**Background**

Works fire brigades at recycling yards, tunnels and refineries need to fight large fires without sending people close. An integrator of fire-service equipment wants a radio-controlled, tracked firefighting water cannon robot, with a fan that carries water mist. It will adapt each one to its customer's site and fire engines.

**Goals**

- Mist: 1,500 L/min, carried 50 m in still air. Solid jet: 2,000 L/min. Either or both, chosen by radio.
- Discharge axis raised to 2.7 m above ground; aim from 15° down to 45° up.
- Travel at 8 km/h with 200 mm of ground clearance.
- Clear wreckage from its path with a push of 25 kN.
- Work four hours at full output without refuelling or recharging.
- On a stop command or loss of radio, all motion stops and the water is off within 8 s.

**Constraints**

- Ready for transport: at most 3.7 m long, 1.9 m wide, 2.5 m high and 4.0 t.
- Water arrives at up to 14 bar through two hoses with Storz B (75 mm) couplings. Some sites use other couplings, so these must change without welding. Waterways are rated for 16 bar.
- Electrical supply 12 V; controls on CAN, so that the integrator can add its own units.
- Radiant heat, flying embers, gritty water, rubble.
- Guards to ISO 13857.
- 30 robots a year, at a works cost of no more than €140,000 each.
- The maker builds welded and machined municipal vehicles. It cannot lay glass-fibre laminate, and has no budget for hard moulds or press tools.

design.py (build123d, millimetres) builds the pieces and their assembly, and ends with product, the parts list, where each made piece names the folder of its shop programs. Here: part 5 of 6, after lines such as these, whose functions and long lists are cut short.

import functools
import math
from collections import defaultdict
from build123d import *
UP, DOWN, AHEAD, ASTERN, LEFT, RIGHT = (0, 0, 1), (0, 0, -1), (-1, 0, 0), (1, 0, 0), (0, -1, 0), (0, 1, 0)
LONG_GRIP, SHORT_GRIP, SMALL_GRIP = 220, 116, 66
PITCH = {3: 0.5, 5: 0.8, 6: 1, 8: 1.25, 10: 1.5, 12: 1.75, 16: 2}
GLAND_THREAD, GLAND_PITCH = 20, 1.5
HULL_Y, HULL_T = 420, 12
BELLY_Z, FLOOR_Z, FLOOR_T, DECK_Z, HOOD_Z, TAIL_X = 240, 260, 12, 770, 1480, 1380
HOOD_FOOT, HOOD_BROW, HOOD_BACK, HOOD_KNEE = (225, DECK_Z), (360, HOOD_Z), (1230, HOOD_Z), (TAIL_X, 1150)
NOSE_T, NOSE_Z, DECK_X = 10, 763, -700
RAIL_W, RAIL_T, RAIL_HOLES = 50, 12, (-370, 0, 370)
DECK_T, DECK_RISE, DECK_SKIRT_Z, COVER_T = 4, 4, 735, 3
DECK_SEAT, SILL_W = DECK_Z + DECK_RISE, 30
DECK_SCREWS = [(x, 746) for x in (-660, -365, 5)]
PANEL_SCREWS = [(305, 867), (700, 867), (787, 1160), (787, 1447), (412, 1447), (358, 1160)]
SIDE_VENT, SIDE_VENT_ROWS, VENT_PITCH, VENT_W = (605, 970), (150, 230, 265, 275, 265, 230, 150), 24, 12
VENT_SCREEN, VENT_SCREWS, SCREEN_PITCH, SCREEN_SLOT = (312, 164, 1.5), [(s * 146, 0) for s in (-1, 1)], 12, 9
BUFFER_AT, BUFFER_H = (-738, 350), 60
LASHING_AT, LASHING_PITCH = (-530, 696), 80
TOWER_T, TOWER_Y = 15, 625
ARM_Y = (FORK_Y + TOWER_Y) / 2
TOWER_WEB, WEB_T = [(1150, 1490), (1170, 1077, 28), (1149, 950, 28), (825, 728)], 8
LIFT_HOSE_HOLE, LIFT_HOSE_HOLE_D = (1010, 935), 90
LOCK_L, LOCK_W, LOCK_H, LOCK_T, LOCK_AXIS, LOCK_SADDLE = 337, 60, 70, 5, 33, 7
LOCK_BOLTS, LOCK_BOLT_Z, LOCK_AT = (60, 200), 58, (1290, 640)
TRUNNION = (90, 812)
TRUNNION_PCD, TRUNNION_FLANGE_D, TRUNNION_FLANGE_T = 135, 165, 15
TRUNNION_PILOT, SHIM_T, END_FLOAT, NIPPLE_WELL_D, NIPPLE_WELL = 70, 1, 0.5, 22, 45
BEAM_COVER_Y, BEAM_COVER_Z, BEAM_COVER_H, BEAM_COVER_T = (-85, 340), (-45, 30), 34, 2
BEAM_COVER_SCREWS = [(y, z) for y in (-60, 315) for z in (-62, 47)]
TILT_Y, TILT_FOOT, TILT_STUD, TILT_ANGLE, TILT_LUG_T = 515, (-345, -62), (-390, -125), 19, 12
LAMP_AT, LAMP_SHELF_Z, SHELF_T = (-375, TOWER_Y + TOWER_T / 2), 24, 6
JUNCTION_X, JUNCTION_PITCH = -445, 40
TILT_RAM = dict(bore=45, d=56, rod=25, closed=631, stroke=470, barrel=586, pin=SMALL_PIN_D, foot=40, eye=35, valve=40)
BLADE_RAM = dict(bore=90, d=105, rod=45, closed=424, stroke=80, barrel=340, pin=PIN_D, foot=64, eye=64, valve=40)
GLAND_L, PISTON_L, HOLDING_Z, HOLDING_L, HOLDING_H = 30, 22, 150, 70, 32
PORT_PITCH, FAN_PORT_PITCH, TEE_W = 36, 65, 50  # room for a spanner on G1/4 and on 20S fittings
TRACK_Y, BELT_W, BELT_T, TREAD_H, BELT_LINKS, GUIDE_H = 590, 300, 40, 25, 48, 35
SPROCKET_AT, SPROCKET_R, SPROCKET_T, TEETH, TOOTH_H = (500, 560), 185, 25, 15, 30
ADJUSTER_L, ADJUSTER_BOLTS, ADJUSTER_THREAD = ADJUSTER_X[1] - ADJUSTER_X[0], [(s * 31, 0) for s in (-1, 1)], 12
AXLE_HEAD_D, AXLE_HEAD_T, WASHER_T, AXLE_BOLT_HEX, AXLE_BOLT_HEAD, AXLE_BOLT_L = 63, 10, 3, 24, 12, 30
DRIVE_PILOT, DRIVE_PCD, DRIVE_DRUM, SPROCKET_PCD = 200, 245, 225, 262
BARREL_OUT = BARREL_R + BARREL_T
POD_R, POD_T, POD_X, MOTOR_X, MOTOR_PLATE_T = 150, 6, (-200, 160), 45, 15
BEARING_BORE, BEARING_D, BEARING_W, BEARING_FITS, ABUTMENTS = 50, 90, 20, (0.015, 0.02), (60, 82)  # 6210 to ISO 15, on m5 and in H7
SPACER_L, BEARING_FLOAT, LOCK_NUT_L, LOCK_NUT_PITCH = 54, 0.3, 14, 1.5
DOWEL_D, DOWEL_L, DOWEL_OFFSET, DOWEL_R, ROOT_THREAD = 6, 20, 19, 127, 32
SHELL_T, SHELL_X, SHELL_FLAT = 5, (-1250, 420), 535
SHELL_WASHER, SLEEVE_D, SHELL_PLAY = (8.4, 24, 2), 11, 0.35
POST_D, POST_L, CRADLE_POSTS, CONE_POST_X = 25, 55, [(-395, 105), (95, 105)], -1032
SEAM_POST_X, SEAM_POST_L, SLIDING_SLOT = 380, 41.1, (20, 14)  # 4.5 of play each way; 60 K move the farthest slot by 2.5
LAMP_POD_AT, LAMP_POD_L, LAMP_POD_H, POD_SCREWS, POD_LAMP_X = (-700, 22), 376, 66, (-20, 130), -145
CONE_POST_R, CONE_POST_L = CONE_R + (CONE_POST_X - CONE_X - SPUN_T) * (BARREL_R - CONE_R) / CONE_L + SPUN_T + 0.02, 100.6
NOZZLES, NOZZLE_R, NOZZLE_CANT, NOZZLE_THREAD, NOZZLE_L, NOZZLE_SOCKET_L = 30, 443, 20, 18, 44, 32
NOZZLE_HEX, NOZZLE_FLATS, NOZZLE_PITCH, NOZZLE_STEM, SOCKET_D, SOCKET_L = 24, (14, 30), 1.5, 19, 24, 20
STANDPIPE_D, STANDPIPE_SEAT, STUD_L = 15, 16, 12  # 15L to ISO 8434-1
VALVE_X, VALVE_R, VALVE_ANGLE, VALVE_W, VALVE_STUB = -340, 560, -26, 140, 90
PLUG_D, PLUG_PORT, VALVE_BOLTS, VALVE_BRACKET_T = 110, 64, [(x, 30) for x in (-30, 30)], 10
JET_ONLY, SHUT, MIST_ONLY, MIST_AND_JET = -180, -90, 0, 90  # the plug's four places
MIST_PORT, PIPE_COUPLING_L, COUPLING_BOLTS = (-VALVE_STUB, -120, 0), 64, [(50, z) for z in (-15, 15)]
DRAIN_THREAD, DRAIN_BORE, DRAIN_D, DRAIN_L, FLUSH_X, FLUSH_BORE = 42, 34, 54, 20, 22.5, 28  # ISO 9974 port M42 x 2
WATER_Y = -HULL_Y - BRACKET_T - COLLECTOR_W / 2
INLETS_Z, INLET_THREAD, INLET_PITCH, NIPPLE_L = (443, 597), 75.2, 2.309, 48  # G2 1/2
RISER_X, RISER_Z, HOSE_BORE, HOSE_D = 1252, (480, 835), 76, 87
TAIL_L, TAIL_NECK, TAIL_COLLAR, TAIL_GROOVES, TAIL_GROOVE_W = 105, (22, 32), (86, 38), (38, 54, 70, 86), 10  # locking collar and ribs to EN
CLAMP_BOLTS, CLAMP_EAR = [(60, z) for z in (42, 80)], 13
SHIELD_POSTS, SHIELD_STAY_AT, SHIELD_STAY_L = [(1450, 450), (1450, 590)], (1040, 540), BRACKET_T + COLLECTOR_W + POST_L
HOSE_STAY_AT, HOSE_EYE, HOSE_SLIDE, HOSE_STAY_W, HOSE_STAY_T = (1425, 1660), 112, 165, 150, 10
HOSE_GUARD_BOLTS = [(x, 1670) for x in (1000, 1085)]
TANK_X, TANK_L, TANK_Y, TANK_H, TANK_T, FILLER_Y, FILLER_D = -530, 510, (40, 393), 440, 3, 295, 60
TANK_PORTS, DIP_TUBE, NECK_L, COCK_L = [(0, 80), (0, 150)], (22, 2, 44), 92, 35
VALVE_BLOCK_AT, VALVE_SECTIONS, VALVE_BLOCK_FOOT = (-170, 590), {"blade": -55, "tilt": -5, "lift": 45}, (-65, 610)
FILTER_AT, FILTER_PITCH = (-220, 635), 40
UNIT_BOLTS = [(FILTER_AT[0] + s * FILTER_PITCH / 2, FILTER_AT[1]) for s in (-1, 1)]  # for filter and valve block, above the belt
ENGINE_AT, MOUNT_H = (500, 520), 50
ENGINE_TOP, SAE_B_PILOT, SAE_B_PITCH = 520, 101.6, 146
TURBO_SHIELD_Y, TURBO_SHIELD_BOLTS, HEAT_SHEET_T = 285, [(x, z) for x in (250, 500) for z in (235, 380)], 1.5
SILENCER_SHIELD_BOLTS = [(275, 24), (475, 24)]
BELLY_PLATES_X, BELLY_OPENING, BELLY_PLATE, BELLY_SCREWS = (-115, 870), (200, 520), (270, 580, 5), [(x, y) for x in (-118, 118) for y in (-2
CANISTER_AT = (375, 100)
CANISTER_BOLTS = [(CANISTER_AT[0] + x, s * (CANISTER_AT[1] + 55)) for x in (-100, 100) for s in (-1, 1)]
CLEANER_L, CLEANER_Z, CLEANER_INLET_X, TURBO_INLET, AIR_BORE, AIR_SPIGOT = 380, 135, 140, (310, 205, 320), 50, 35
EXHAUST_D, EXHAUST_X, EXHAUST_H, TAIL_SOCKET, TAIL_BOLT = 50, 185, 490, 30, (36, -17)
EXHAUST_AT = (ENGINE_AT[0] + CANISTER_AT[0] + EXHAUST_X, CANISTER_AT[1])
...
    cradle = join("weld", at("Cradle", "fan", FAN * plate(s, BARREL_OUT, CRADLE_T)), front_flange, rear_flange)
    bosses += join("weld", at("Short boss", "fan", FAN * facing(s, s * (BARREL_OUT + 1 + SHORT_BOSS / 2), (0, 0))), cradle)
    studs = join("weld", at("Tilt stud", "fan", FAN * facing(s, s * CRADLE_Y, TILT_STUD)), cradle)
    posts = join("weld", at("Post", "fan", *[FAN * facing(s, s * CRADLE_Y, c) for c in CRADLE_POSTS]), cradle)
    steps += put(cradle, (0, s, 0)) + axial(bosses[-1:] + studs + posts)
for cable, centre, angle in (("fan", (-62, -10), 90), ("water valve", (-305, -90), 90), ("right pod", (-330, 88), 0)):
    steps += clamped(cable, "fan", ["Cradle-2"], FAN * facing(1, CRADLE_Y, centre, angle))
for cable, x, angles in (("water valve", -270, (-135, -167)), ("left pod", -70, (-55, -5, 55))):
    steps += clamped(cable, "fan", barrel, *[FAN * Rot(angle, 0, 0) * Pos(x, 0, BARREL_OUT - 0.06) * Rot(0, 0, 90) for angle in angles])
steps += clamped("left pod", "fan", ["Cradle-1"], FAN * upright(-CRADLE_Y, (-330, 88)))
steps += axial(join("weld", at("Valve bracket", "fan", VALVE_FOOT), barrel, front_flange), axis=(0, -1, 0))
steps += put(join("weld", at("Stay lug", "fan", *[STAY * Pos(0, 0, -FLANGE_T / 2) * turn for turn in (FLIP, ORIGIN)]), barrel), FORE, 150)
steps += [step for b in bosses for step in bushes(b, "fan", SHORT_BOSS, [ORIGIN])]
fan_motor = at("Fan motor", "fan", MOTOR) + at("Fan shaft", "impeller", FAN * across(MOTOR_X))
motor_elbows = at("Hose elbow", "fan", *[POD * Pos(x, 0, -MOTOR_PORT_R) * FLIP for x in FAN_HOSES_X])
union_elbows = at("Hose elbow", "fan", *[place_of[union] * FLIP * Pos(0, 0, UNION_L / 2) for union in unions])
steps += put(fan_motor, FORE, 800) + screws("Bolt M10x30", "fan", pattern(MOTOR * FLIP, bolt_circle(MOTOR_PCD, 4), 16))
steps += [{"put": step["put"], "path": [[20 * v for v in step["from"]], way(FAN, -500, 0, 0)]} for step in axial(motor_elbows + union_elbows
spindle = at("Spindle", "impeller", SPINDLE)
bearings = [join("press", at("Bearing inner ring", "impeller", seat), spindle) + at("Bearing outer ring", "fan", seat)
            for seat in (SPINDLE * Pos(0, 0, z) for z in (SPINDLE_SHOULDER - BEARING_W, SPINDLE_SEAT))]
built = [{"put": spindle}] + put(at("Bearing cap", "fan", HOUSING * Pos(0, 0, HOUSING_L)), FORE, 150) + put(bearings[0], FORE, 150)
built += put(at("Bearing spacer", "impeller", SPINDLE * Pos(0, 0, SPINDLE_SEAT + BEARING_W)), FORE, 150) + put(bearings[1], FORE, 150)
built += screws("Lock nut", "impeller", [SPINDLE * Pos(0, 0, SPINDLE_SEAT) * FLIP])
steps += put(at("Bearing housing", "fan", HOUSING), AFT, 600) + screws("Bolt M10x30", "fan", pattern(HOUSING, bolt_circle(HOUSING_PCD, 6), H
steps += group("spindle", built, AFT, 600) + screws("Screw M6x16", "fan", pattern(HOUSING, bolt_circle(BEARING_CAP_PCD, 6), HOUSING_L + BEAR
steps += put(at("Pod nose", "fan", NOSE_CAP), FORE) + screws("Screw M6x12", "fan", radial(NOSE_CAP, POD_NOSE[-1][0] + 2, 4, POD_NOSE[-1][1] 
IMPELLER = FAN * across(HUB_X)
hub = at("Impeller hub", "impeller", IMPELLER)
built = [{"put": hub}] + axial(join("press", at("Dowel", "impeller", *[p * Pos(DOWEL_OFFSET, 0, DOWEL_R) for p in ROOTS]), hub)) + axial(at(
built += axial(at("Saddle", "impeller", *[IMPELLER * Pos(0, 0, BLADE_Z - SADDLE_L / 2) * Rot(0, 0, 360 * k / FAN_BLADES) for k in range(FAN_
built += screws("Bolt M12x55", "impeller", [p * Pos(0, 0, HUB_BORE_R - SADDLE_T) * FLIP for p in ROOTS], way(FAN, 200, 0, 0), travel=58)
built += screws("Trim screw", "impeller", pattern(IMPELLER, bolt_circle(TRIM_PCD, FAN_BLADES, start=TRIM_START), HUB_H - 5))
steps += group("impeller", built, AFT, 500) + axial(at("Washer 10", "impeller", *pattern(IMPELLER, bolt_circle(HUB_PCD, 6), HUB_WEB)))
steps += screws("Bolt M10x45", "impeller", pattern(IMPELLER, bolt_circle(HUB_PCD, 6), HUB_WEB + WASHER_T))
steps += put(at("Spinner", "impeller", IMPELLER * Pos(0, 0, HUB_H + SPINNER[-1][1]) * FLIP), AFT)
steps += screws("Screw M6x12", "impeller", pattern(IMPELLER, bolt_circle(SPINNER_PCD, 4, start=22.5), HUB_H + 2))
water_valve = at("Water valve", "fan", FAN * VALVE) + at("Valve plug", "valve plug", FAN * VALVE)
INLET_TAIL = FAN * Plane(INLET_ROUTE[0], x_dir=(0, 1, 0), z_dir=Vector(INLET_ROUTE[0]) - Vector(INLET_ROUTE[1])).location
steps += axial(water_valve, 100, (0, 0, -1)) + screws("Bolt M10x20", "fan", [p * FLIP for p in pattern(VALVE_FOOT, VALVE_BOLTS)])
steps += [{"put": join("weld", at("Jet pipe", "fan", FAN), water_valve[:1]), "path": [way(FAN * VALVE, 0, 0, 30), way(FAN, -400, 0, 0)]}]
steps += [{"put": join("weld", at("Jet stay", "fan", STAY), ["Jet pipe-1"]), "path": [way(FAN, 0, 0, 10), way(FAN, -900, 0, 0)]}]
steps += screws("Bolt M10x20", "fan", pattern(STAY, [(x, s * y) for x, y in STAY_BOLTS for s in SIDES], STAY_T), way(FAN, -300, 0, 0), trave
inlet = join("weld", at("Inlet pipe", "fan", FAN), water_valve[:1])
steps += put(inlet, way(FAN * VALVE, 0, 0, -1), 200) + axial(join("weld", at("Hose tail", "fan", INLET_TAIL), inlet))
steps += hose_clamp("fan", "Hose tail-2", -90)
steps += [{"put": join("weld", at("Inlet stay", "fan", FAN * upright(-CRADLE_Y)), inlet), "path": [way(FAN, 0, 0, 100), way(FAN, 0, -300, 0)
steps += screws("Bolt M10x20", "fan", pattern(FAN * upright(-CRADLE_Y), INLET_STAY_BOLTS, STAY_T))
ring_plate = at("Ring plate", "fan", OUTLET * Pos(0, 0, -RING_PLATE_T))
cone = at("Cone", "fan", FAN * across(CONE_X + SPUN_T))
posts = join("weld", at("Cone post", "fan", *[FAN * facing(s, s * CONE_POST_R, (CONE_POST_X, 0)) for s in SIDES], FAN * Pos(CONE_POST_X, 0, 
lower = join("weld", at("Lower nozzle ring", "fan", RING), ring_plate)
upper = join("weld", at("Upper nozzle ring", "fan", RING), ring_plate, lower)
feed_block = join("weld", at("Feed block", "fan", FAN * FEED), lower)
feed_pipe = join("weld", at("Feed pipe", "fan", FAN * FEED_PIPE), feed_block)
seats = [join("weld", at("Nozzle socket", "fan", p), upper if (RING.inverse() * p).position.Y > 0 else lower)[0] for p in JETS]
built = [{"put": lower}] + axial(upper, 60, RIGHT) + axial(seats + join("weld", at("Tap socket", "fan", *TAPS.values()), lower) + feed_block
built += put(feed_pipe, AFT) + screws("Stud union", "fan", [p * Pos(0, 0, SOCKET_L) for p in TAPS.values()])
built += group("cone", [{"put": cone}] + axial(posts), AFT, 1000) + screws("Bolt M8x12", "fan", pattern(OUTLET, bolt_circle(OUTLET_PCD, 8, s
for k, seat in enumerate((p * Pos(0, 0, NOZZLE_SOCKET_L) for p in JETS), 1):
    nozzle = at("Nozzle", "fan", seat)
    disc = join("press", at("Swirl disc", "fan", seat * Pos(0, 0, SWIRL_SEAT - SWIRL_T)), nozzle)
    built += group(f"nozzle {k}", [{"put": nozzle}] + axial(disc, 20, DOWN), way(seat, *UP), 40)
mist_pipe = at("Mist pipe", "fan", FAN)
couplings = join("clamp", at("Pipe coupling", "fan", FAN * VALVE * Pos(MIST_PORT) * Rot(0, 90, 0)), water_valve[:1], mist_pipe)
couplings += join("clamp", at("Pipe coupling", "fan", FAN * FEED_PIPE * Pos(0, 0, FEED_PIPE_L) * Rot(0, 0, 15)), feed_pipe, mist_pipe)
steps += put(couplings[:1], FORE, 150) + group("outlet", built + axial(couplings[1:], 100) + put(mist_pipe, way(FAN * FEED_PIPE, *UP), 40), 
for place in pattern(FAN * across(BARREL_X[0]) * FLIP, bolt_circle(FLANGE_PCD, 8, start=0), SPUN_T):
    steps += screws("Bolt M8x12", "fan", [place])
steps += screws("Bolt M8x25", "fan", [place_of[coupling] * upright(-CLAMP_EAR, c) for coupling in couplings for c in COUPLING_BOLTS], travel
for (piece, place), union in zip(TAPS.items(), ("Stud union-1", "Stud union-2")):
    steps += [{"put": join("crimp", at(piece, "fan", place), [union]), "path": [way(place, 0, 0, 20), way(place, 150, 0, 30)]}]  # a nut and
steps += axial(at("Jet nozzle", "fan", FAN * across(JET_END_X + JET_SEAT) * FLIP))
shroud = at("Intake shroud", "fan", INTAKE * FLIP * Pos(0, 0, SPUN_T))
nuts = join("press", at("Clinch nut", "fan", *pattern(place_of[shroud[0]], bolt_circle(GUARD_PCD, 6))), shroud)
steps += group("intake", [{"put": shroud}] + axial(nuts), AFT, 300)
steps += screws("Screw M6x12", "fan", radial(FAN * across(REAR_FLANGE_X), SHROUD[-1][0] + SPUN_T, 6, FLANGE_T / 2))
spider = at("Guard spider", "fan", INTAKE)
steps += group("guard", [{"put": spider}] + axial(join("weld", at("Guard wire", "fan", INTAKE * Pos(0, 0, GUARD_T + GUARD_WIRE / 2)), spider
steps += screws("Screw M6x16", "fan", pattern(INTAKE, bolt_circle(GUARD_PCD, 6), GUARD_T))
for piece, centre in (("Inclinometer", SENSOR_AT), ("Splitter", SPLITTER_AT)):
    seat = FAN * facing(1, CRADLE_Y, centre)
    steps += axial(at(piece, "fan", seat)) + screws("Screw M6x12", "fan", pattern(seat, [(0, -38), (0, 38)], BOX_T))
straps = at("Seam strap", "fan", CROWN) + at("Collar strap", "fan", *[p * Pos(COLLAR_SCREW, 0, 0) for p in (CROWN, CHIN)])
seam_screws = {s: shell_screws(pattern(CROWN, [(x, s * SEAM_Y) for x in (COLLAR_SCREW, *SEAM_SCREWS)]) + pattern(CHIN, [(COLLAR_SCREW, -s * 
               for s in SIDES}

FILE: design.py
for s, side in SIDES.items():
    flat = FAN * facing(s, s * SHELL_FLAT, LAMP_POD_AT)
    inside = flat * FLIP * Pos(0, 0, SHELL_T)
    built = [{"put": at(f"{side.title()} shell", "fan", FAN)}] + axial(at("Pod lamp", "fan", flat * Pos(POD_LAMP_X, 0, 0)))
    built += shell_screws([inside * Pos(POD_LAMP_X, 0, 0)]) + axial(at("Lamp pod", "fan", flat), 80)
    built += screws("Tapping screw", "fan", pattern(inside, [(x, 0) for x in POD_SCREWS]))
    if s > 0:
        built += axial(straps, 20, DOWN) + seam_screws[s]
    steps += group(f"{side} shell", built, (0, s, 0), 650)
    fixed, sliding = (FAN * facing(s, s * SHELL_FLAT, c) for c in CRADLE_POSTS)
    steps += shell_screws([fixed]) + shell_screws([sliding, FAN * facing(s, s * (CONE_POST_R + CONE_POST_L + SHELL_T), (CONE_POST_X, 0))], SHELL_PLAY, "Sliding washer")
steps += seam_screws[-1]
SEAM = [(CONE_POST_X, CONE_POST_R + CONE_POST_L), (SEAM_POST_X, BARREL_OUT + SEAM_POST_L)]
steps += shell_screws([FAN * Pos(x, 0, z + SHELL_T) for x, z in SEAM], SHELL_PLAY, "Sliding washer")
order += group("fan", steps, (0.5, 0, 1), 1100)
FAN_PIVOT = side_view(FAN, (0, 0))
joints += [hinge("tilt", "head", "fan", FAN_PIVOT, range=[-20 - TILT_ANGLE, 50 - TILT_ANGLE]),
           {"name": "impeller", "type": "hinge", "on": "fan", "moves": "impeller", "at": spot(IMPELLER, 0, 0, 0), "axis": AFT},
           {"name": "water valve", "type": "hinge", "on": "fan", "moves": "valve plug", "at": spot(FAN * VALVE, 0, 0, 0), "axis": FORE, "range": [JET_ONLY, MIST_AND_JET]}]
tilt_rams = {}
for s, side in SIDES.items():
    flange = HEAD * facing(-s, s * (TOWER_Y + TOWER_T + SHIM_T + TRUNNION_FLANGE_T), TRUNNION, 15)
    built = [{"put": at("Trunnion", "head", flange)}] + axial(at("Trunnion shim", "head", flange * Pos(0, 0, TRUNNION_FLANGE_T)), 160)
    order += group(f"{side} trunnion", built + axial(at("Grease nipple", "head", flange * Pos(0, 0, NIPPLE_WELL) * FLIP)), (0, s, 0), 160)
    order += screws("Bolt M12x30", "head", pattern(flange * FLIP, bolt_circle(TRUNNION_PCD, 6, start=0)))
    tilt_rams[s] = ram("Tilt cylinder", f"{side} tilt", "head", "fan", side_view(HEAD, TILT_FOOT), side_view(FAN, TILT_STUD), s * TILT_Y)
    stud_end = FAN * facing(s, s * (TILT_Y + 18), TILT_STUD)
    order += [{"put": tilt_rams[s], "turn": {"at": spot(stud_end, 0, 0, 0), "axis": [0, 1, 0], "angle": 20}, "from": [0, s, 0], "travel": 200}]
    order += pinned("Small pin", "head", HEAD * facing(-s, s * (TILT_Y - SMALL_GRIP / 2), TILT_FOOT), 80)
    order += axial(at("Washer 12", "fan", stud_end)) + screws("Bolt M12x20", "fan", [stud_end * Pos(0, 0, WASHER_T)])
    order += axial(at("Work lamp", "head", SHELVES[s] * Pos(LAMP_AT[0], 0, SHELF_T))) + screws("Bolt M10x20", "head", [SHELVES[s] * Pos(LAMP_AT[0], 0, 0) * FLIP])
JUNCTION = SHELVES[-1] * Pos(JUNCTION_X, 0, 0)
order += put(at("Junction box", "head", JUNCTION), DOWN, 100) + screws("Screw M6x16", "head", pattern(JUNCTION, bolt_circle(JUNCTION_PITCH, 2), SHELF_T))

# The battery goes in and out by the left side panel's opening.
order += [{"put": at(piece, "frame", Pos(BATTERY_AT) * Pos(0, 0, z)), "path": [[0, 0, 14], [0, -out, 0], [-800, 0, 0]]}
          for piece, z, out in (("Battery mat", 0, 200), ("Battery", MAT_SQUEEZED, 200), ("Battery strap", 0, 115))]
join("glue", ["Battery mat-1"], ["Battery shelf-1"])
order += screws("Bolt M8x12", "frame", pattern(Pos(BATTERY_AT), strap_holes(), COVER_T), (0, -110, 0), (-800, 0, 0))
PLUS_POST = place_of["Battery-1"] * Pos(BATTERY_POSTS[1])
order += axial(at("Battery fuse", "frame", PLUS_POST), 30) + screws("Nut M8", "frame", [PLUS_POST * Pos(0, 0, FUSE_BAR_T)], travel=30)

# The covers go on once hoses and loom are laid.
order += axial(at("Box lid", "frame", CONTROLS * Pos(0, 0, BOX[2])), 50) + screws("Screw M6x12", "frame", pattern(CONTROLS, LID_SCREWS, BOX[2] + BOX_T))
order += put(at("Silencer shield", "frame", ENGINE * Pos(0, 0, ENGINE_TOP)), UP, 600) + screws("Bolt M8x12", "frame", pattern(ENGINE, SILENCER_SHIELD_BOLTS, ENGINE_TOP + HEAT_SHEET_T))
for s, piece in ((1, "Silencer"), (-1, "Air cleaner")):
    order += put(at(piece, "frame", ENGINE * Pos(CANISTER_AT[0], s * CANISTER_AT[1], ENGINE_TOP) * Rot(0, 0, 90 - 90 * s)), UP, 600)
order += screws("Bolt M8x16", "frame", pattern(ENGINE, CANISTER_BOLTS, ENGINE_TOP + 6))
for s in SIDES:
    vent = facing(-s, s * HULL_Y, SIDE_VENT)
    steps = [{"put": at("Side panel", "frame", plate(s, HULL_Y, COVER_T))}] + axial(at("Vent screen", "frame", vent))
    steps += screws("Screw M8x16", "frame", pattern(vent * FLIP, VENT_SCREWS, COVER_T)) + screws("Nut M8", "frame", pattern(vent, VENT_SCREWS, VENT_SCREEN[2]))
    order += [{"group": f"{SIDES[s]} panel", "steps": steps}, {"put": [f"@{SIDES[s]} panel"], "path": [[0, 15 * s, 0], [-900, 0, 0]]}]
    order += screws("Screw M8x16", "frame", [facing(s, s * (HULL_Y + COVER_T), c) for c in PANEL_SCREWS], (-900, 0, 0))
    eye = facing(s, s * HULL_Y, LASHING_AT)
    order += axial(at("Lashing eye", "frame", eye)) + screws("Bolt M12x20", "frame", pattern(eye, bolt_circle(LASHING_PITCH, 2, start=0), 8))
    order += axial(at("Buffer", "frame", Pos(BUFFER_AT[0], s * BUFFER_AT[1], NOSE_Z)))
for seat in (Pos(x, 0, FLOOR_Z - FLOOR_T) * FLIP for x in BELLY_PLATES_X):
    order += axial(at("Belly plate", "frame", seat)) + screws("Screw M8x16", "frame", pattern(seat, BELLY_SCREWS, BELLY_PLATE[2]))
deck = at("Deck", "frame", ORIGIN)
sill = join("weld", at("Deck sill", "frame", Pos(HOOD_FOOT[0] - SILL_W, 0, DECK_SEAT + DECK_T)), deck)
order += group("deck", [{"put": deck}] + axial(sill), UP, 100) + screws("Screw M8x16", "frame", [facing(s, s * (HULL_Y + DECK_T), c) for s in SIDES for c in DECK_SCREWS])

order += axial(at("Filler cap", "frame", *[p * Pos(0, 0, NECK_L) for p in places["Filler neck"]]), 420)
steps = [{"put": at("Hood top", "frame", ORIGIN)}]
for piece, seat in (("Stop button", HOOD_SLOPE * Pos(*STOP_AT)), ("Aerial", Pos(*AERIAL_AT, HOOD_Z))):
    steps += axial(at(piece, "frame", seat * Pos(0, 0, COVER_T)), 70) + axial(at("Panel nut", "frame", seat * FLIP))
door = at("Rear door", "frame", across(TAIL_X))
seal = join("glue", at("Cooler seal", "frame", Pos(0, 0, COOLER_AT[1] + COOLER_OUTLET_Z) * across(TAIL_X) * FLIP), door)
order += group("hood", steps, UP, 400) + group("door", [{"put": door}] + axial(seal), ASTERN, 60)
TAIL_BEND = Pos(*EXHAUST_AT, ENGINE_AT[1] + ENGINE_TOP + EXHAUST_H)
order += axial(join("clamp", at("Tail bend", "frame", TAIL_BEND), ["Silencer-1"])) + screws("Bolt M8x16", "frame", [TAIL_BEND * upright(-8, (-TAIL_BOLT[0], TAIL_BOLT[1]))])
order += [{"put": at("Hood front", "frame", HOOD_FRONT), "path": [way(HOOD_FRONT, 0, 0, 2), way(HOOD_FRONT, 2600, 0, 0)]}]
order += screws("Screw M8x16", "frame", [p for rail in RAILS[:-1] for p in pattern(rail, [(0, y) for y in RAIL_HOLES], COVER_T)])
order += put(at("Shield", "frame", Pos(0, SHIELD_Y, 0)), LEFT) + screws("Screw M8x16", "frame", [upright(SHIELD_Y - COVER_T, c) for c in [*SHIELD_POSTS, SHIELD_STAY_AT]])
HOSE_GUARD_SEAT = upright(-TOWER_Y - TOWER_T)
order += axial(at("Hose guard", "frame", HOSE_GUARD_SEAT)) + screws("Bolt M12x20", "frame", pattern(HOSE_GUARD_SEAT, HOSE_GUARD_BOLTS, WEB_T))
LOCK = facing(1, HULL_Y, LOCK_AT, 90)
order += axial(at("Boom lock", "frame", LOCK)) + screws("Bolt M10x30", "frame", pattern(LOCK, [(x, 0) for x in LOCK_BOLTS], LOCK_T), travel=100)
order += axial(at("Beam cover", "head", BEAM_FACE)) + screws("Screw M6x12", "head", pattern(BEAM_FACE, [(-y, z) for y, z in BEAM_COVER_SCREWS], BEAM_COVER_T))


# The riser hose

def via(body, point, direction, frame=ORIGIN):
    return [body, spot(frame, *point), way(frame, *Vector(direction).normalized())]


# DN75, 16 bar, 2890 between the tails. With bends of five diameters it needs 2780 with the boom up and the fan down, and 2660 with the boom down and the fan up.
# It slides in the stay's eye and hangs free from there to the fan; the points on frame and link only say how it lies
cables = [{"d": HOSE_D, "finish": "#a9a8a3 plastic",
           "through": [via("frame", (0, 0, TAIL_L - 12), UP, RISER_TOP), via("frame", (1420, WATER_Y, 1230), (0.3, 0, 1)),
                       via("frame", (HOSE_STAY_AT[0], WATER_Y, HOSE_STAY_AT[1]), (-0.05, 0, 1)), via("left link", (1315, WATER_Y, 1940), (-1, 0, 0.65)),
                       via("left link", (555, -720, 2110), (-1, 0, 0.9)), via("fan", (0, 0, TAIL_L - 12), DOWN, INLET_TAIL)]}]


# Wiring

def header(ref):
    return {"board": "Controller board-1", "ref": ref, "fitted_in_place": True}


def terminal(copy, by, point, out, row=None):
    frame = place_of[copy]
    return {"on": copy, "by": by, "at": spot(frame, *point), "out": way(frame, *out), "row": way(frame, *(row or Plane(point, z_dir=out).x_dir))}


def socket(copy, k=0):
    plug, foot, out = SOCKETS[copy.rpartition("-")[0]][k]
    return terminal(copy, plug, Vector(foot) + Vector(out) * COLLAR_H, out)


def holds(route):
    """The glands and clamps along a route."""
    return {copy: {"by": copy, "at": spot(place_of[copy], 0, 0, 6 if "land" in copy else CLAMP_H), "along": way(place_of[copy], *(UP if "land" in copy else ASTERN))}
            for copy in route if isinstance(copy, str) and copy in place_of}


def loom(name, after, kind, cores, start, *route):
    """One cable, pin for pin, between two units."""
    *route, end = route
    return {"name": name, "after": after, "ends": {"a": start, "b": end}, "holds": holds(route), "runs": [["a", *route, "b"]],
            "cables": [{"kind": kind, **({"d": LEAD_D} if kind == TWIN else {}), "from": "a", "to": "b", "cores": [[net, str(pin), str(pin), colour, amps] for net, pin, colour, amps in cores]}]}


def battery_lead(name, net, colour, start, *route):
    *route, end = route
    return {"name": name, "after": "Nut M8-1", "ends": {"a": start, "b": end}, "holds": holds(route), "runs": [["a", *route, "b"]],
            "wires": [[net, "a.1", "b.1", f"35 mm2 {colour}", 70]]}


def bus(rail, amps):
    """The five-pin M12 of CiA 303-1."""
    return [("SCREEN", 1, "grey", 0), (rail, 2, "red", amps), ("GND", 3, "black", amps), ("CANH", 4, "white", 0.05), ("CANL", 5, "blue", 0.05)]


def feed(rail, amps):
    """The first four pins of each Deutsch plug in the hull."""
    return [(rail, 1, "brown", amps), ("CANH", 2, "white", 0.05), ("GND", 3, "blue", amps), ("CANL", 4, "black", 0.05)]


def trunk(lamps):
    return [("BOOM", 1, "brown", 2.1), ("LAMPS", 2, "red", lamps), ("CANH", 3, "white", 0.05), ("GND", 4, "blue", 2.1), ("GND", 5, "grey", lamps), ("CANL", 6, "black", 0.05)]


LAMP, TWIN, SIGNAL, TRUNK = [("LAMPS", 1, "brown", 1), ("GND", 3, "blue", 1)], "2x0.75 cable", "5x0.5 screened cable", "6x1 screened robot cable"
INSIDE = "Oil filter-1"
POWER_ROUTE = ["board", 135, glands["power"], 228, clamps["power"][0], 258, clamps["power"][1], 52, "fork"]
harnesses = [
    battery_lead("Battery plus", "BAT", "red", terminal("Battery fuse-1", "ring M8", FUSE_STUD, (1, -0.8, 0), UP), 645, (800, -300, 950), (790, -350, 720),
                 clamps["battery"][0], 224, clamps["battery"][1], 260,
                 terminal("Isolator-1", "ring M8", ISOLATOR_STUDS[1], (-1, 0.8, 0), UP)),
    battery_lead("Starter", "VBAT", "red", terminal("Isolator-1", "ring M8", ISOLATOR_STUDS[0], AHEAD, UP), 545, (1130, -310, 660),
                 terminal("Engine-1", "ring M8", ENGINE_STUDS["starter"], ASTERN, LEFT)),
    battery_lead("Earth", "GND", "black", terminal("Battery-1", "ring M8", BATTERY_POSTS[0], (0.3, 1, 0), UP), 415,
                 terminal("Engine-1", "ring M8", ENGINE_STUDS["earth"], (-1, 0, 1), LEFT)),
    battery_lead("Earth strap", "GND", "black", terminal("Engine-1", "ring M8", ENGINE_STUDS["strap"], AHEAD, LEFT), 450,
                 terminal("Earth stud-1", "ring M8", (0, 0, EARTH_BOSS), AHEAD, UP)),
    battery_lead("Jump plus", "VBAT", "red", terminal("Jump socket-1", "ring M8", JUMP_STUDS[0], LEFT, DOWN), 150,
                 terminal("Isolator-1", "ring M8", Vector(ISOLATOR_STUDS[0]) + Vector(0, 0, 4), LEFT, UP)),
    battery_lead("Jump earth", "GND", "black", terminal("Jump socket-1", "ring M8", JUMP_STUDS[1], AHEAD, DOWN), 425, (1140, -260, 1010),
                 terminal("Engine-1", "ring M8", ENGINE_STUDS["socket"], UP, LEFT)),
    {"name": "Power", "after": INSIDE,
     "ends": {"board": header("J1"), "fuse": terminal("Isolator-1", "spade 6.3", (-38, 0, 15), AHEAD, RIGHT),
              "earth": terminal("Engine-1", "ring M8", ENGINE_STUDS["return"], ASTERN, LEFT)},
     "holds": {**holds(POWER_ROUTE), "fork": {"at": (1150, -390, 825), "along": (1, 0, -0.2)}},
     "runs": [{"via": POWER_ROUTE, "cover": "sleeve"}, ["fork", 160, "fuse"], ["fork", 420, (1180, -370, 760), (1160, -280, 620), "earth"]],
     "wires": [["VBAT", "fuse.1", "board.1", "AWG12 red", 12], ["GND", "earth.1", "board.2", "AWG12 black", 12]]},
    loom("Stop", INSIDE, "4x0.5 cable", [("+12V", 1, "brown", 0.1), ("BUTTON_A", 2, "white", 0.1), ("+12V", 3, "blue", 0.1), ("BUTTON_B", 4, "black", 0.1)],
         header("J2"), 140, glands["stop"], 325, (1110, -310, 1160), socket("Stop button-1")),
    {"name": "Aerial", "after": INSIDE, "ends": {"a": socket("Radio-1", 1), "b": socket("Aerial-1")}, "holds": holds(clamps["aerial"]),
     "runs": [["a", 320, (830, -355, 920), *clamps["aerial"], 450, (740, -320, 1270), "b"]], "cables": [{"kind": "coax", "d": LEAD_D, "from": "a", "to": "b"}]},
    loom("Radio", INSIDE, "8x0.75 screened cable", feed("+12V", 0.4) + [("BUTTON_A", 5, "grey", 0.1), ("STOP_A", 6, "pink", 0.1), ("BUTTON_B", 7, "green", 0.1), ("STOP_B", 8, "red", 0.1)],
         header("J3"), 140, glands["radio"], 250, clamps["radio"][0], 210, socket("Radio-1")),
    loom("Valves", INSIDE, "4x1 screened cable", feed("DRIVE", 4.5), header("J4"), 135, glands["valves"], 250, clamps["valves"][0], 265, clamps["valves"][1],
         306, clamps["valves"][2], 284, clamps["valves"][3], 230, socket("Valve block-1")),

    loom("Pumps", INSIDE, "5x0.75 screened cable", bus("DRIVE", 2.5), socket("Valve block-1", 1), 410, socket("Pump stack-1")),
    loom("Engine", INSIDE, "6x0.75 screened cable", feed("IGNITION", 1) + [("START", 5, "red", 0.3), ("GND", 6, "grey", 0.3)],
         header("J5"), 140, glands["engine"], 250, clamps["engine"][0], 375, socket("Engine-1")),
    loom("Boom", "Junction box-1", TRUNK, trunk(4), header("J6"), 135, glands["boom"], 220, wall_gland, 250, clamps["boom"][0], 605, (990, -455, 1490), clamps["boom"][1],
         426, clamps["boom"][2], 386, clamps["boom"][3], 580, spot(HEAD, 210, -455, -40), spot(HEAD, 0, -455, -95), clamps["boom"][4], 400, spot(HEAD, -390, -450, -90), socket("Junction box-1")),
    loom("Fan", "Splitter-1", TRUNK, trunk(2), {**socket("Junction box-1", 1), "after": "Junction box-1"}, 355, clamps["fan"][0], 564, clamps["fan"][1], 410, spot(HEAD, -228, 430, 150), clamps["fan"][2],
         630, clamps["fan"][3], 109, socket("Splitter-1")),
    loom("Left work lamp", "Junction box-1", TWIN, LAMP, socket("Junction box-1", 2), 200, spot(HEAD, -305, -580, 40), terminal("Work lamp-1", "lead", (38, 0, 72), ASTERN)),
    loom("Right work lamp", "Junction box-1", TWIN, LAMP, socket("Junction box-1", 3), 345, clamps["work lamp"][0], 283, clamps["work lamp"][1], 283, clamps["work lamp"][2],
         445, spot(HEAD, -420, TILT_Y, -5), clamps["work lamp"][3], 185, spot(HEAD, -295, 580, 40), terminal("Work lamp-2", "lead", (38, 0, 72), ASTERN)),
    loom("Left pod lamp", "Splitter-1", TWIN, LAMP, socket("Splitter-1", 1), 250, clamps["left pod"][0], 432, clamps["left pod"][1], 515, clamps["left pod"][2],
         400, spot(FAN, -110, -470, 170), spot(FAN, -200, -494, 100), clamps["left pod"][3], 625, spot(FAN, -444, -510, 70), spot(FAN, -720, -470, 30), socket("Pod lamp-1")),
    loom("Right pod lamp", "Splitter-1", TWIN, LAMP, socket("Splitter-1", 2), 70, clamps["right pod"][0], 620, spot(FAN, -444, 510, 70), spot(FAN, -720, 470, 30), socket("Pod lamp-2")),
    loom("Inclinometer", "Splitter-1", SIGNAL, bus("BOOM", 0.05), socket("Splitter-1", 3), 120, terminal("Inclinometer-1", "lead", (22, 0, 18), ASTERN)),
    loom("Water valve", "Splitter-1", SIGNAL, bus("BOOM", 2), socket("Splitter-1", 4), 170, clamps["water valve"][0], 315, clamps["water valve"][1], 280, clamps["water valve"][2],
         415, spot(FAN, -440, -90, -515), socket("Water valve-1")),
]
# The fan's cable is plugged on the bench, and clamped to the head once the fan hangs in it.
for copy in clamps["fan"][:3]:
    next(h for h in harnesses if h["name"] == "Fan")["holds"][copy]["after"] = "Junction box-1"


# Oil, fuel, air and coolant hoses

def port(copy, point, out, frame=ORIGIN):
    return {"on": copy, "by": "fitting", "at": spot(frame, *point), "out": way(frame, *out)}


def own_port(copy, point, out):
    return port(copy, point, out, place_of[copy])


def tank_port(n):
    return own_port(f"Tank cock-{n}", (0, 0, COCK_L), UP)


def valve_port(section, line):
    return port("Valve block-1", (VALVE_SECTIONS[section], 22 * line, 100), UP, place_of["Valve block-1"])


def tee_port(copy, line, out):
    return own_port(copy, Vector(out) * TEE_W / 2 + Vector(0, 0, PORT_PITCH + line * PORT_PITCH / 2), out)


def hose_hold(copy, way_no):
    hoses, pitch, height = HOSE_CLAMPS[copy.rpartition("-")[0]]
    return {"by": copy, "at": spot(place_of[copy], 0, (way_no - (len(hoses) - 1) / 2) * pitch, height), "along": way(place_of[copy], *ASTERN)}


def line(name, d, start, *route, way_no=0, after="Junction box-1"):
    *route, end = route
    lengths = iter(HOSE_LENGTHS[name])
    run = [step for stop in ["a", *route] for step in ([stop, next(lengths)] if isinstance(stop, str) else [stop])]
    harnesses.append({"name": name, "after": after, "ends": {"a": start, "b": end}, "holds": {copy: hose_hold(copy, way_no) for copy in route if isinstance(copy, str)},
                      "runs": [[*run, "b"]], "cables": [{"kind": f"black rubber hose {HOSES[d]}", "d": d, "from": "a", "to": "b"}]})


def up_the_boom(k):
    """Way k of five, from the hull's right wall through the tower and along the arm to the head's beam."""
    y = ARM_Y + (k - 2) * HOSE_PITCH
    wall, *arm, shelf, head = (f"Hose block-{n + 1}" for n in range(len(places["Hose block"])))
    return [wall, (1040 + 22 * k, HULL_Y, 1150 - 26 * k), (1128, y, 1320), (1010, y, 1455), *arm, spot(BOOM, -1070, y - 130, 95), shelf,
            spot(HEAD, 60 - 20 * k, y - 160 - 12 * k, 75), head]


# By outside diameter, with the least bend radius of each
HOSES = {12: "DN6, compact braid, 210 bar",  # SAE 100R17, R50
         13: "DN8, fuel",  # DIN 73379, R50
         14: "DN8, compact braid, 210 bar",  # SAE 100R17, R55
         16: "DN10, compact braid, 210 bar",  # SAE 100R17, R65
         22: "DN16, return line, 50 bar",  # EN 854 2TE, R90
         24: "DN16, compact spiral, 350 bar",  # ISO 18752 DC, R100
         25: "DN16, high-flex braid, 280 bar",  # ISO 11237 R19, R75; the fan's peak torque takes 270 bar
         32: "DN25, coolant",  # moulded to its bend
         42: "DN32, suction",  # SAE 100R4 half bend, R100
         60: "DN50, air intake, silicone on glass cloth, 260 deg C"}  # it passes the exhaust manifold; wire helix, with a worm clip at each end, R100
HOSE_LENGTHS = {"Blade A": [1015], "Blade B": [1005], "Brake left": [235], "Brake right": [235], "Case drain": [365], "Coolant bottom": [119],
                "Coolant top": [201], "Drain left": [235], "Drain right": [235], "Fan drain": [825, 1515, 261, 595, 660, 860],
                "Fan pressure": [815, 1435, 261, 580, 597, 810], "Fan return": [760, 1475, 261, 590, 630, 860], "From cooler": [555, 372, 305, 440],
                "Fuel": [600, 390], "Fuel return": [600, 385], "Intake": [762], "Lift A": [590, 423, 305], "Lift B": [580, 423, 315],
                "Lift left A": [855], "Lift left B": [840], "Lift right A": [495, 665, 595], "Lift right B": [490, 680, 610], "Motor drain": [285],
                "Motor pressure": [285], "Motor return": [285], "Return": [620], "Speed left": [235], "Speed right": [235], "Suction": [412],
                "Supply": [270], "Tilt A": [1265, 1585, 261, 610, 715, 142], "Tilt B": [1250, 1550, 261, 605, 685, 148], "Tilt left A": [490],
                "Tilt left B": [490], "Tilt right A": [595], "Tilt right B": [595], "To cooler": [1010, 300, 372, 580], "Travel left A": [585],
                "Travel left B": [465], "Travel right A": [585], "Travel right B": [465]}
COOLER_FACE = COOLER_AT[0] - 45
for k, ab in ((-1, "A"), (1, "B")):
    x, z = LIFT_HOSE_HOLE
    # One valve section feeds both lift cylinders through a tee. Their hoses keep to the engine's cool side, and cross behind it.
    line(f"Lift {ab}", 12, valve_port("lift", k), (-50, -225, 570 - 22 * k), (130, -350, 440 - 10 * k), *lift_feed, tee_port(lift_tee, k, AHEAD), way_no=int(k > 0), after=INSIDE)
    from_tee = {-1: [tee_port(lift_tee, k, LEFT), (x + 10 + 10 * k, -348 + 8 * k, 640), (x + 10 * k, -320, z - 90)],
                1: [tee_port(lift_tee, k, ASTERN), (1210 + 10 * k, -270, 400), lift_crossing[0], (1225 + 10 * k, 320, 420), lift_crossing[1], (x + 70 + 10 * k, 385, z - 95)]}
    for s, side in SIDES.items():
        # Each travel hose hangs in a half turn from an elbow on the pump to its motor.
        line(f"Travel {side} {ab}", 24, port("Pump stack-1", (240 + 24 * k, 112 * s, 500), DOWN), (370, 181 * s, 330 + 18 * k),
             port(drive_units[s][0], (SPROCKET_AT[0] - 22 * k, 247 * s, SPROCKET_AT[1] - 45), DOWN), after=INSIDE)
        line(f"Lift {side} {ab}", 12, *from_tee[s], (x + 9 * k, s * HULL_Y, z), (950, s * ARM_Y + 10 * k, 1000),
             own_port(lift_rams[s][0], (60, k * PORT_PITCH / 2, HOLDING_Z - HOLDING_L / 2), DOWN), way_no=int(k < 0))
        line(f"Tilt {side} {ab}", 12, tee_port(tilt_tee, k, LEFT if s < 0 else AHEAD),
             spot(HEAD, -330, 250 * s, 100 + k * PORT_PITCH / 2), own_port(tilt_rams[s][0], (45, -s * TILT_RAM["valve"] / 2, HOLDING_Z + k * PORT_PITCH / 2), (0, -s, 0)))
    line(f"Blade {ab}", 12, valve_port("blade", -k), (-215, -90, 590 + 18 * k), (-330, 0, 590 + 10 * k), (-880, 0, 551 + k * PORT_PITCH / 2),
         own_port(blade_ram[0], (BLADE_RAM["d"] / 2 + HOLDING_H, 0, HOLDING_Z - k * PORT_PITCH / 2), ASTERN))
    n = 3 + (k < 0)
    line(f"Tilt {ab}", BOOM_HOSES[n], valve_port("tilt", -k), (-120, -20, 640 + 15 * k), (150, 270, 670 + 12 * k), *up_the_boom(n), tee_port(tilt_tee, k, RIGHT), way_no=n)
for k, (name, x) in enumerate(zip(("pressure", "return", "drain"), FAN_HOSES_X)):
    line(f"Fan {name}", BOOM_HOSES[k], port("Pump stack-1", (5 + FAN_PORT_PITCH * (k > 0), 70, 560 - FAN_PORT_PITCH * (k > 1)), RIGHT), (300, 330, 740 - 32 * k), *up_the_boom(k),
         spot(HEAD, -110 - 35 * k, -90 - 25 * k, 115), spot(HEAD, -130 - 55 * k, -90 - 25 * k, 335 + 15 * k), own_port(unions[k], UNION_ELBOW, RIGHT), way_no=k)
    # Between two elbows each hose bows aft, a tenth longer than its chord.
    line(f"Motor {name}", BOOM_HOSES[k], *[port(copy, (0, 0, ELBOW_LEG), UP, place_of[copy] * ELBOW_KNEE) for copy in (union_elbows[k], motor_elbows[k])], after=spindle[0])
for s, side in SIDES.items():
    for k, name in enumerate(("Drain", "Brake", "Speed")):
        line(f"{name} {side}", 12, port("Pump stack-1", (330, 85 * s, 516 + 32 * k), (0, s, 0)),
             port(drive_units[s][0], (SPROCKET_AT[0] - 45, 247 * s, SPROCKET_AT[1] + 32 * (k - 1)), AHEAD), after=INSIDE)
line("Suction", 42, own_port("Suction cock-2", (0, 0, 85), UP), port("Pump stack-1", (150, 85, 465), (-0.7, 1, -0.8)), after=INSIDE)
line("Case drain", 22, tank_port(3), port("Pump stack-1", (-85, 10, 580), UP), after=INSIDE)
line("Supply", 16, port("Pump stack-1", (-85, -55, 500), LEFT), own_port("Valve block-1", (70, 42, 100), UP), after=INSIDE)
line("To cooler", 22, own_port("Valve block-1", (85, 30, 75), ASTERN), (35, -290, 440), (-25, -70, 335), (-10, 210, 405), *cooler_clamps, (1080, 230, 470),
     port("Cooler-1", (COOLER_FACE, 160, 525), AHEAD), after="Cooler-1")
line("From cooler", 22, port("Cooler-1", (COOLER_FACE, 280, 525), AHEAD), *cooler_clamps[::-1], own_port("Oil filter-1", (45, -15, 90), ASTERN), way_no=1, after="Cooler-1")
line("Return", 22, own_port("Oil filter-1", (45, 15, 45), ASTERN), (-20, 256, 700), tank_port(4), after=INSIDE)

for n, (name, (x, y)) in enumerate(zip(("Fuel", "Fuel return"), TANK_PORTS), 1):
    line(name, 13, tank_port(n), *fuel_clamp, port("Engine-1", (ENGINE_AT[0] + 100, -0.7 * y, 790), AHEAD), way_no=2 - n, after=INSIDE)
line("Coolant top", 32, port("Engine-1", (1110, -98, 960), UP), port("Cooler-1", (COOLER_FACE, -110, 1060), AHEAD), after="Cooler-1")
line("Coolant bottom", 32, port("Engine-1", (1140, -105, 490), ASTERN), port("Cooler-1", (COOLER_FACE, -110, 515), AHEAD), after="Cooler-1")
line("Intake", 60, own_port("Air cleaner-1", (CLEANER_L / 2 + AIR_SPIGOT, 0, CLEANER_Z), ASTERN),
     own_port("Engine-1", (TURBO_INLET[0] - AIR_SPIGOT, *TURBO_INLET[1:]), AHEAD), after="Air cleaner-1")


def placed(piece, shape):
    return [place * shape for place in places[piece]]


def made(material, finish, *names):
    return {name: {"folder": name.lower().replace(" ", "_"), "material": material, "finish": finish} for name in names}


def thread(d, start, end, male=False, pitch=None):
    return {"male": male, "d": d, "pitch": pitch or PITCH[d], "from": list(start), "to": list(end)}


def tapped(d, centres, z0, z1):
    return [thread(d, (*c, z0), (*c, z1)) for c in centres]


def bought(what, material, finish, grams, threads=()):
    return {"bought": what, "material": material, "finish": finish, "grams": grams, **({"threads": list(threads)} if threads else {})}


S355, S235, STAINLESS, ALUMINIUM, WEAR_STEEL = "structural steel S355", "mild steel S235", "stainless steel 304", "aluminium 5052-H32", "wear steel 450 HB"
RED, BLACK, GREY, WHITE = "#b5170e paint", "#1b1d1f paint", "#3b4045 paint", "#eeeeea paint"
TRAVEL_DRIVE = "track drive: two-speed piston motor 34 cm3, planetary gearbox 25:1, spring brake, 3300 Nm"
TRACK_ADJUSTER = "track adjuster: grease cylinder with check valve, in a recoil unit preloaded to 40 kN"
LIFT_CYLINDER = "hydraulic cylinder 70/40 x 292, 630 closed, 180 bar, cushioned at both ends, with counterbalance valve"
TILT_CYLINDER = "hydraulic cylinder 45/25 x 470, 180 bar, with double holding valve"
BLADE_CYLINDER = "hydraulic cylinder 90/45 x 80, 180 bar, with pilot check and shock valves"
FAN_MOTOR = "hydraulic axial piston motor 28 cm3, 350 bar, 25 kW, ISO 3019-2"
WATER_VALVE = ("three-way plug valve DN65 PN16, full bore, four positions, with bolted weld ends and fail-safe CAN actuator 12 V 24 W: "
               "gear motor 80 Nm, run from a capacitor store of 1 kJ, which shuts the valve when the supply fails")
ENCLOSURE = "die-cast enclosure IP66 260 x 160 x 90"
# Bolts are class 10.9. Every thread in metal takes threadlocker, and those of the nozzles take pipe sealant
BOLTS = [(8, 12), (8, 16), (8, 25), (8, 35), (10, 16), (10, 20), (10, 25), (10, 30), (10, 45), (12, 20), (12, 25), (12, 30), (12, 35), (12, 45), (12, 55), (16, 35)]

pieces = {
    **made(S355, RED, "Left hull side", "Right hull side", "Floor", "Nose plate", "Nose ear", "Nose rib", "Blade lug", "Cross rail", "Deck rail", "Ledge",
           "Outer tower", "Inner tower", "Tower web", "Front flange", "Rear flange", "Motor plate", "Valve bracket",
           "Shield stay", "Seam post", "Battery shelf", "Cooler lug", "Bearing housing", "Stay lug"),
    **made(S235, RED, "Hood top", "Rear door", "Belly plate", "Side panel", "Boom lock", "Barrel", "Pod", "Vane"),
    **made(S235, BLACK, "Hood front", "Vent screen", "Hatch", "Beam cover", "Battery strap", "Tank trough", "Tank end", "Tank lid", "Tank pad", "Tank foot", "Tank socket",
           "Dip tube", "Filler neck"),
    **made(S235, GREY, "Deck", "Deck sill"),
    **made(S355, BLACK, "Hose stay", "Hose guard", "Long boss", "Short boss", "Track plate", "Track lid", "Track pad", "Abutment", "Slide rail", "Axle stop", "Yoke bridge", "Yoke leg",
           "Mouldboard", "Blade end", "Blade arm", "Blade lever", "Blade tube", "Push tube", "Arm side", "Arm doubler", "Arm strip", "Hose shelf", "Cross tube",
           "Link", "Cheek", "Inner cheek", "Head beam", "Head web", "Cheek rib", "Tilt lug", "Lamp shelf", "Cradle", "Tilt stud", "Pump stay"),
    **made(S355, "zinc steel", "Keeper", "Saddle", "Bearing cap", "Bearing spacer"),
    **made("alloy steel 42CrMo4", "zinc steel", "Long pin", "Short pin", "Small pin", "Axle", "Sliding axle", "Axle bolt"),
    **made("alloy steel 42CrMo4", BLACK, "Trunnion", "Spindle"),
    **made("steel C45", BLACK, "Roller", "Wheel hub", "Idler hub", "Idler collar"),
    **made("ductile iron", BLACK, "Idler wheel"),
    **made(WEAR_STEEL, BLACK, "Sprocket"),
    **made(WEAR_STEEL, GREY, "Cutting edge"),
    **made("phosphor bronze", "bronze", "Bush", "Wheel bush"),
    **made(ALUMINIUM, RED, "Cone", "Intake shroud", "Pod nose"),
    **made("aluminium 6061-T6", RED, "Cone post"),
    **made(ALUMINIUM, "aluminium", "Spinner"),
    **made(ALUMINIUM, WHITE, "Shield"),
    **made("aluminium 6061-T6", "aluminium", "Impeller hub"),
    **made("aluminium A356", "aluminium", "Fan blade"),
    **made("PC V0", "#eeeeea plastic", "Left shell", "Right shell"),
    **made("PA12", RED, "Lamp pod"),
    **made(STAINLESS, "stainless steel", "Post", "Guard spider", "Guard wire", "Ring plate", "Upper nozzle ring", "Lower nozzle ring", "Nozzle socket",
           "Nozzle", "Jet nozzle", "Jet pipe", "Riser", "Hose tail", "Collector", "Collector cap", "Collector foot", "Flush socket", "Strainer", "Inlet nipple",
           "Manifold bracket", "Manifold rib", "Riser gusset", "Collector flange", "Strainer grid", "Strainer rail", "Tap socket", "Swirl disc", "Trunnion shim", "Type plate",
           "Turbo shield", "Silencer shield", "Jet stay", "Feed block", "Seam strap", "Collar strap"),
    **made(STAINLESS, BLACK, "Inlet pipe", "Inlet stay", "Mist pipe", "Feed pipe"),
    **made("rubber EPDM", "black rubber", "Collector gasket"),
    **made("FR4", "green", "Controller board"),
    **made(S355, RED, "Cross member"),
    **made("steel C45", BLACK, "Rear idler hub"),
    "Belt": bought("rubber track belt 300 x 86 x 48 with steel cords and cores", "rubber NR", "black rubber", 135000),
    "Drive motor": bought(TRAVEL_DRIVE, "cast iron", BLACK, 30000, tapped(16, bolt_circle(DRIVE_PCD, 8), 0, 25)),
    "Drive hub": bought(TRAVEL_DRIVE, "cast iron", "#2a2c2c paint", 28000, tapped(12, bolt_circle(SPROCKET_PCD, 9), TRACK_Y - SPROCKET_T / 2 - HULL_Y, TRACK_Y - SPROCKET_T / 2 - HULL_Y - 20)),
    "Adjuster": bought(TRACK_ADJUSTER, "steel C45", BLACK, 15000, tapped(8, ADJUSTER_BOLTS, ADJUSTER_L, ADJUSTER_L - ADJUSTER_THREAD)),
    "Adjuster ram": bought(TRACK_ADJUSTER, "steel C45", "chrome", 2300, tapped(8, ADJUSTER_BOLTS, 0, ADJUSTER_THREAD)),
    "Face seal": bought("roller end collar with metal face seal 40 x 80 x 20", "cast iron", "blackened steel", 500),
    "Idler seal": bought("axial lip seal 60 x 82 x 5.5, NBR", "rubber NBR", "black rubber", 14),
    "Axle shims": bought("pack of shim rings DIN 988 40 x 50, made up from 0.5 to 5.5 thick", S235, "zinc steel", 16),
    "Lift cylinder barrel": bought(LIFT_CYLINDER, S355, BLACK, 15000),
    "Lift cylinder rod": bought(LIFT_CYLINDER, "steel C45", "chrome", 7000),
    "Tilt cylinder barrel": bought(TILT_CYLINDER, S355, RED, 5500),
    "Tilt cylinder rod": bought(TILT_CYLINDER, "steel C45", "chrome", 2800),
    "Blade cylinder barrel": bought(BLADE_CYLINDER, S355, "#2a2c2c paint", 14000),
    "Blade cylinder rod": bought(BLADE_CYLINDER, "steel C45", "chrome", 4800),
    "Fan motor": bought(FAN_MOTOR, "cast iron", BLACK, 11000,
                        [thread(CONE_THREAD, (0, -MOTOR_PORT_R, x - MOTOR_X), (0, CONE_THREAD_L + 2 - MOTOR_PORT_R, x - MOTOR_X), True, 2) for x in FAN_HOSES_X]),
    "Fan shaft": bought(FAN_MOTOR, "alloy steel 42CrMo4", "steel", 1000),
    **{f"Bearing {name} ring": bought("ball bearing 6210-2RS, 50 x 90 x 20", "bearing steel 100Cr6", "steel", grams) for name, grams in (("inner", 230), ("outer", 240))},
    "Lock nut": bought("self-locking shaft nut M50 x 1.5", "steel C45", "zinc steel", 160, [thread(BEARING_BORE, (0, 0, 0), (0, 0, LOCK_NUT_L), pitch=LOCK_NUT_PITCH)]),
    "Water valve": bought(WATER_VALVE, "stainless steel 316", "stainless steel", 13500, [thread(10, (x, VALVE_W / 2, z), (x, VALVE_W / 2 - 14, z)) for x, z in VALVE_BOLTS]),
    "Valve plug": bought(WATER_VALVE, "stainless steel 316", "stainless steel", 3500),
    "Coupling": bought("Storz B fixed coupling G2 1/2 with check flap, PN16", "aluminium 6061-T6", "aluminium", 1100, [thread(INLET_THREAD, (0, 0, 0), (0, 0, 30), pitch=INLET_PITCH)]),
    "Stud union": bought("cutting-ring union 15L with sealed stud M18 x 1.5, ISO 8434-1", STAINLESS, "stainless steel", 105,
                         [thread(NOZZLE_THREAD, (0, 0, 0), (0, 0, -STUD_L), True, NOZZLE_PITCH)]),
    "Drain cock": bought("drain cock PN16 on a 15 mm standpipe", STAINLESS, "stainless steel", 300),
    "Pressure gauge": bought("pressure gauge 25 bar on a 15 mm standpipe", STAINLESS, "stainless steel", 450),
    "Hose clamp": bought("shell of a safety hose clamp DN75, EN 14420-3, PN25", STAINLESS, "stainless steel", 700, [thread(8, (-x, 1, z), (-x, CLAMP_EAR, z)) for x, z in CLAMP_BOLTS]),
    "Pipe coupling": bought("pull-proof grip coupling for 70 pipe, PN16, with EPDM sleeve", STAINLESS, "stainless steel", 850,
                            [thread(8, (x, 1, z), (x, CLAMP_EAR, z)) for x, z in COUPLING_BOLTS]),
    "Engine": bought("four-cylinder turbo diesel engine 2.6 L 49 kW at 2600 rpm, with starter 12 V, start and glow relays, alternator 90 A, and control unit for speed by CAN",
                     "cast iron", "#4d5a66 paint", 265000,
                     [thread(12, (0, y, 0), (25, y, 0)) for x, y in bolt_circle(SAE_B_PITCH, 2)] + tapped(8, CANISTER_BOLTS + SILENCER_SHIELD_BOLTS, ENGINE_TOP, ENGINE_TOP - 16)
                     + [thread(8, (x, TURBO_SHIELD_Y, z), (x, TURBO_SHIELD_Y - 16, z)) for x, z in TURBO_SHIELD_BOLTS]),
    "Engine mount": bought("rubber engine mount 75 x 50 M12, 65 Shore A, steel ends", "steel C45", "black rubber", 600,
                           [thread(12, (0, 0, 0), (0, 0, -FLOOR_T), True), thread(12, (0, 0, MOUNT_H), (0, 0, MOUNT_H - 16))]),
    "Silencer": bought("exhaust silencer with spark arrester", STAINLESS, "stainless steel", 11000),

    "Tail bend": bought("exhaust tail bend with clamp socket for 50 pipe", STAINLESS, "stainless steel", 420,
                        [thread(8, (-TAIL_BOLT[0], 1, TAIL_BOLT[1]), (-TAIL_BOLT[0], 8, TAIL_BOLT[1]))]),
    "Air cleaner": bought("dry air cleaner 180 mm in a steel can, with rain cap, swirl stage and water ejector", S235, BLACK, 4900),
    "Pump stack": bought("hydraulic pump stack SAE B: closed loops of 2 x 35 cm3 travel and 28 cm3 fan, relief 300 and 280 bar, charge pump, brake and speed valves, 11 cm3 gear, "
                         "CAN control 12 V 30 W", "cast iron", BLACK, 82000),
    "Valve block": bought("proportional hydraulic valve block, three sections, 180 bar, CAN control 12 V 24 W", "cast iron", "zinc steel", 17000,
                          tapped(10, [on_valve_block(*c) for c in UNIT_BOLTS], 0, 18)),
    "Oil filter": bought("hydraulic return filter 10 um", "aluminium A380", "aluminium", 3500, tapped(10, bolt_circle(FILTER_PITCH, 2, start=0), 0, 18)),
    "Cooler": bought("combined radiator and oil cooler 640 x 590, with cowl", "aluminium 6061-T6", BLACK, 32000),
    "Cooler seal": bought("self-adhesive EPDM sponge strip 20 x 16, 2220 long", "foam", "black rubber", 110),
    "Tank cock": bought("ball cock with cutting-ring union 22L, ISO 8434-1", S235, "zinc steel", 260),
    "Suction cock": bought("ball cock DN32 with sealed stud M42 x 2", S235, "zinc steel", 900, [thread(DRAIN_THREAD, (0, 0, 0), (0, 0, -16), True, 2)]),
    "Screw plug": bought("screw plug M42 x 2 with captive NBR seal, ISO 9974-4", STAINLESS, "stainless steel", 240, [thread(DRAIN_THREAD, (0, 0, 0), (0, 0, -16), True, 2)]),
    "Filler cap": bought("vented tank cap M60 x 2 with dipstick", "PA6", "black plastic", 105, [thread(FILLER_D, (0, 0, -14), (0, 0, 0), pitch=2)]),
    "Battery": bought("AGM starter battery 12 V 70 Ah", "PP", "black plastic", 20500, [thread(8, BATTERY_POSTS[1], Vector(BATTERY_POSTS[1]) + Vector(0, 0, 14), True)]),
    "Battery fuse": bought("battery terminal fuse 250 A with its bar holder, M8", "copper", "black plastic", 95),
    "Earth stud": bought("weld-on earth boss with stud M8", S235, "zinc steel", 50),
    "Battery mat": bought("self-adhesive cellular EPDM battery mat, 12 thick", "foam", "black rubber", 80),
    "Control box": bought(ENCLOSURE, "aluminium A380", "light grey paint", 1700, tapped(6, LID_SCREWS, BOX[2], BOX[2] - 14)
                          + tapped(3, [plus(BOARD_AT, c) for c in BOARD_SCREWS], BOARD_Z, BOX_T)
                          + [thread(GLAND_THREAD, (x, -BOX[1] / 2, GLAND_Z), (x, BOX_T - BOX[1] / 2, GLAND_Z), pitch=GLAND_PITCH) for x in GLANDS_X]),
    "Box lid": bought("lid with gasket for " + ENCLOSURE, "aluminium A380", "light grey paint", 450),
    **{name: bought(f"cable gland M20 for {d} mm", "PA6", "black plastic", 12, [thread(GLAND_THREAD, (0, 0, 0), (0, 0, -10), True, GLAND_PITCH)])
       for name, d in (("Gland", CABLE_D), ("Lead gland", LEAD_D))},
    "Radio": bought("radio control receiver, CAN, with two stop relays that open on stop or loss of signal, 12 V 4 W", "PA6-GF30", "#d8b21c plastic", 700),
    "Stop button": bought("emergency stop button 22 mm, two break contacts, 12 V 6 A", "PA6-GF30", "#c0281e plastic", 90, [thread(22, (0, 0, 0), (0, 0, -13), True, 1.5)]),
    "Aerial": bought("low vehicle aerial 433 MHz with SMA socket", "PA6-GF30", "black plastic", 150, [thread(22, (0, 0, 0), (0, 0, -13), True, 1.5)]),
    "Isolator": bought("battery isolator switch 12 V 250 A with fused outlet 20 A", "PA6-GF30", "black plastic", 220, [thread(22, (0, 0, 0), (0, 0, -HULL_T - 10), True, 1.5)]),
    "Jump socket": bought("two-pole jump-start and charging socket with cap, 12 V 300 A", "PA6-GF30", "black plastic", 380),
    "Panel nut": bought("panel nut M22 x 1.5", "brass C360", "zinc steel", 20, [thread(22, (0, 0, 0), (0, 0, 6), pitch=1.5)]),
    "Junction box": bought("M12 distribution box IP67", "PA6-GF30", "light grey plastic", 350, tapped(6, bolt_circle(JUNCTION_PITCH, 2), 0, -12)),
    "Splitter": bought("M12 splitter IP67", "PA6-GF30", "black plastic", 120),
    "Inclinometer": bought("inclinometer, CAN, 12 V 0.5 W", "PA6-GF30", "black plastic", 100),
    "Pod lamp": bought("LED spot lamp 12 V 12 W", "aluminium A380", "#ffe2b0 plastic", 380, tapped(8, [(0, 0)], 0, 14)),
    "Work lamp": bought("LED work lamp 12 V 12 W", "aluminium A380", "chrome", 520, tapped(10, [(0, 0)], 0, 17)),
    "Cable clamp": bought("weld-on steel cable clamp 9 mm", S235, BLACK, 40),
    "Heavy clamp": bought("weld-on steel cable clamp 10 mm, with insulating liner", S235, BLACK, 40),
    "Lead clamp": bought("weld-on steel cable clamp 6 mm", S235, BLACK, 40),
    "Bulkhead union": bought("weld-in bulkhead union 20S with live swivel elbow, ISO 8434-1, 350 bar", S235, RED, 750,
                             [thread(CONE_THREAD, (0, 0, -UNION_L / 2), (0, 0, CONE_THREAD_L + 2 - UNION_L / 2), True, 2)]),
    "Hose elbow": bought("45 degree elbow 20S with swivel nut, ISO 8434-1, 400 bar", S235, "zinc steel", 260, [thread(CONE_THREAD, (0, 0, -CONE_THREAD_L), (0, 0, 0), pitch=2)]),
    "Tee block": bought("weld-on double tee block, G1/4 ports 36 apart, 250 bar", S235, BLACK, 1300),
    "Hose block": bought("weld-on steel hose clamp, five ways", S235, BLACK, 350),
    **{f"{name} hose clamp": bought(f"weld-on steel twin hose clamp {d} mm", S235, BLACK, grams) for name, d, grams in (("Lift", 12, 90), ("Cooler", 22, 160), ("Fuel", 13, 200))},
    "Stay grommet": bought("EPDM edge bead 20 high for 10 plate, 680 long", "rubber EPDM", "grey rubber", 135),
    "Tower grommet": bought(f"EPDM grommet for a {LIFT_HOSE_HOLE_D} hole", "rubber EPDM", "black rubber", 30),
    "Nose grommet": bought("oval EPDM grommet for a 90 x 50 hole", "rubber EPDM", "black rubber", 30),
    "Edge trim": bought("EPDM edge trim, 620 long", "rubber EPDM", "black rubber", 90),
    "Buffer": bought("rubber buffer 70 x 60 with stud M12", "rubber NR", "black rubber", 260, [thread(12, (0, 0, 0), (0, 0, -NOSE_T), True)]),
    "Grease nipple": bought("grease nipple DIN 71412 A, M8", S235, "zinc steel", 6, [thread(8, (0, 0, 0), (0, 0, -8), True)]),
    "Lashing eye": bought("bolt-on lashing eye, 25 kN", S355, "zinc steel", 700),
    **{f"Bolt M{d}x{length}": {"bought": f"ISO4017 M{d}x{length}", "finish": "zinc steel"} for d, length in BOLTS},
    "Screw M8x16": {"bought": "ISO7380 M8x16", "finish": "zinc steel"},
    "Screw M6x12": {"bought": "ISO7380 M6x12", "finish": "zinc steel"},
    "Screw M6x16": {"bought": "ISO7380 M6x16", "finish": "zinc steel"},
    "Screw M3x8": {"bought": "ISO4762 M3x8"},
    "Trim screw": {"bought": "ISO4026 M12x16"},
    "Nut M8": {"bought": "ISO4032 M8", "finish": "zinc steel"},
    "Dowel": {"bought": f"ISO2338 {DOWEL_D}x{DOWEL_L}"},
    "Tapping screw": {"bought": "TAPPING 4.8x16"},
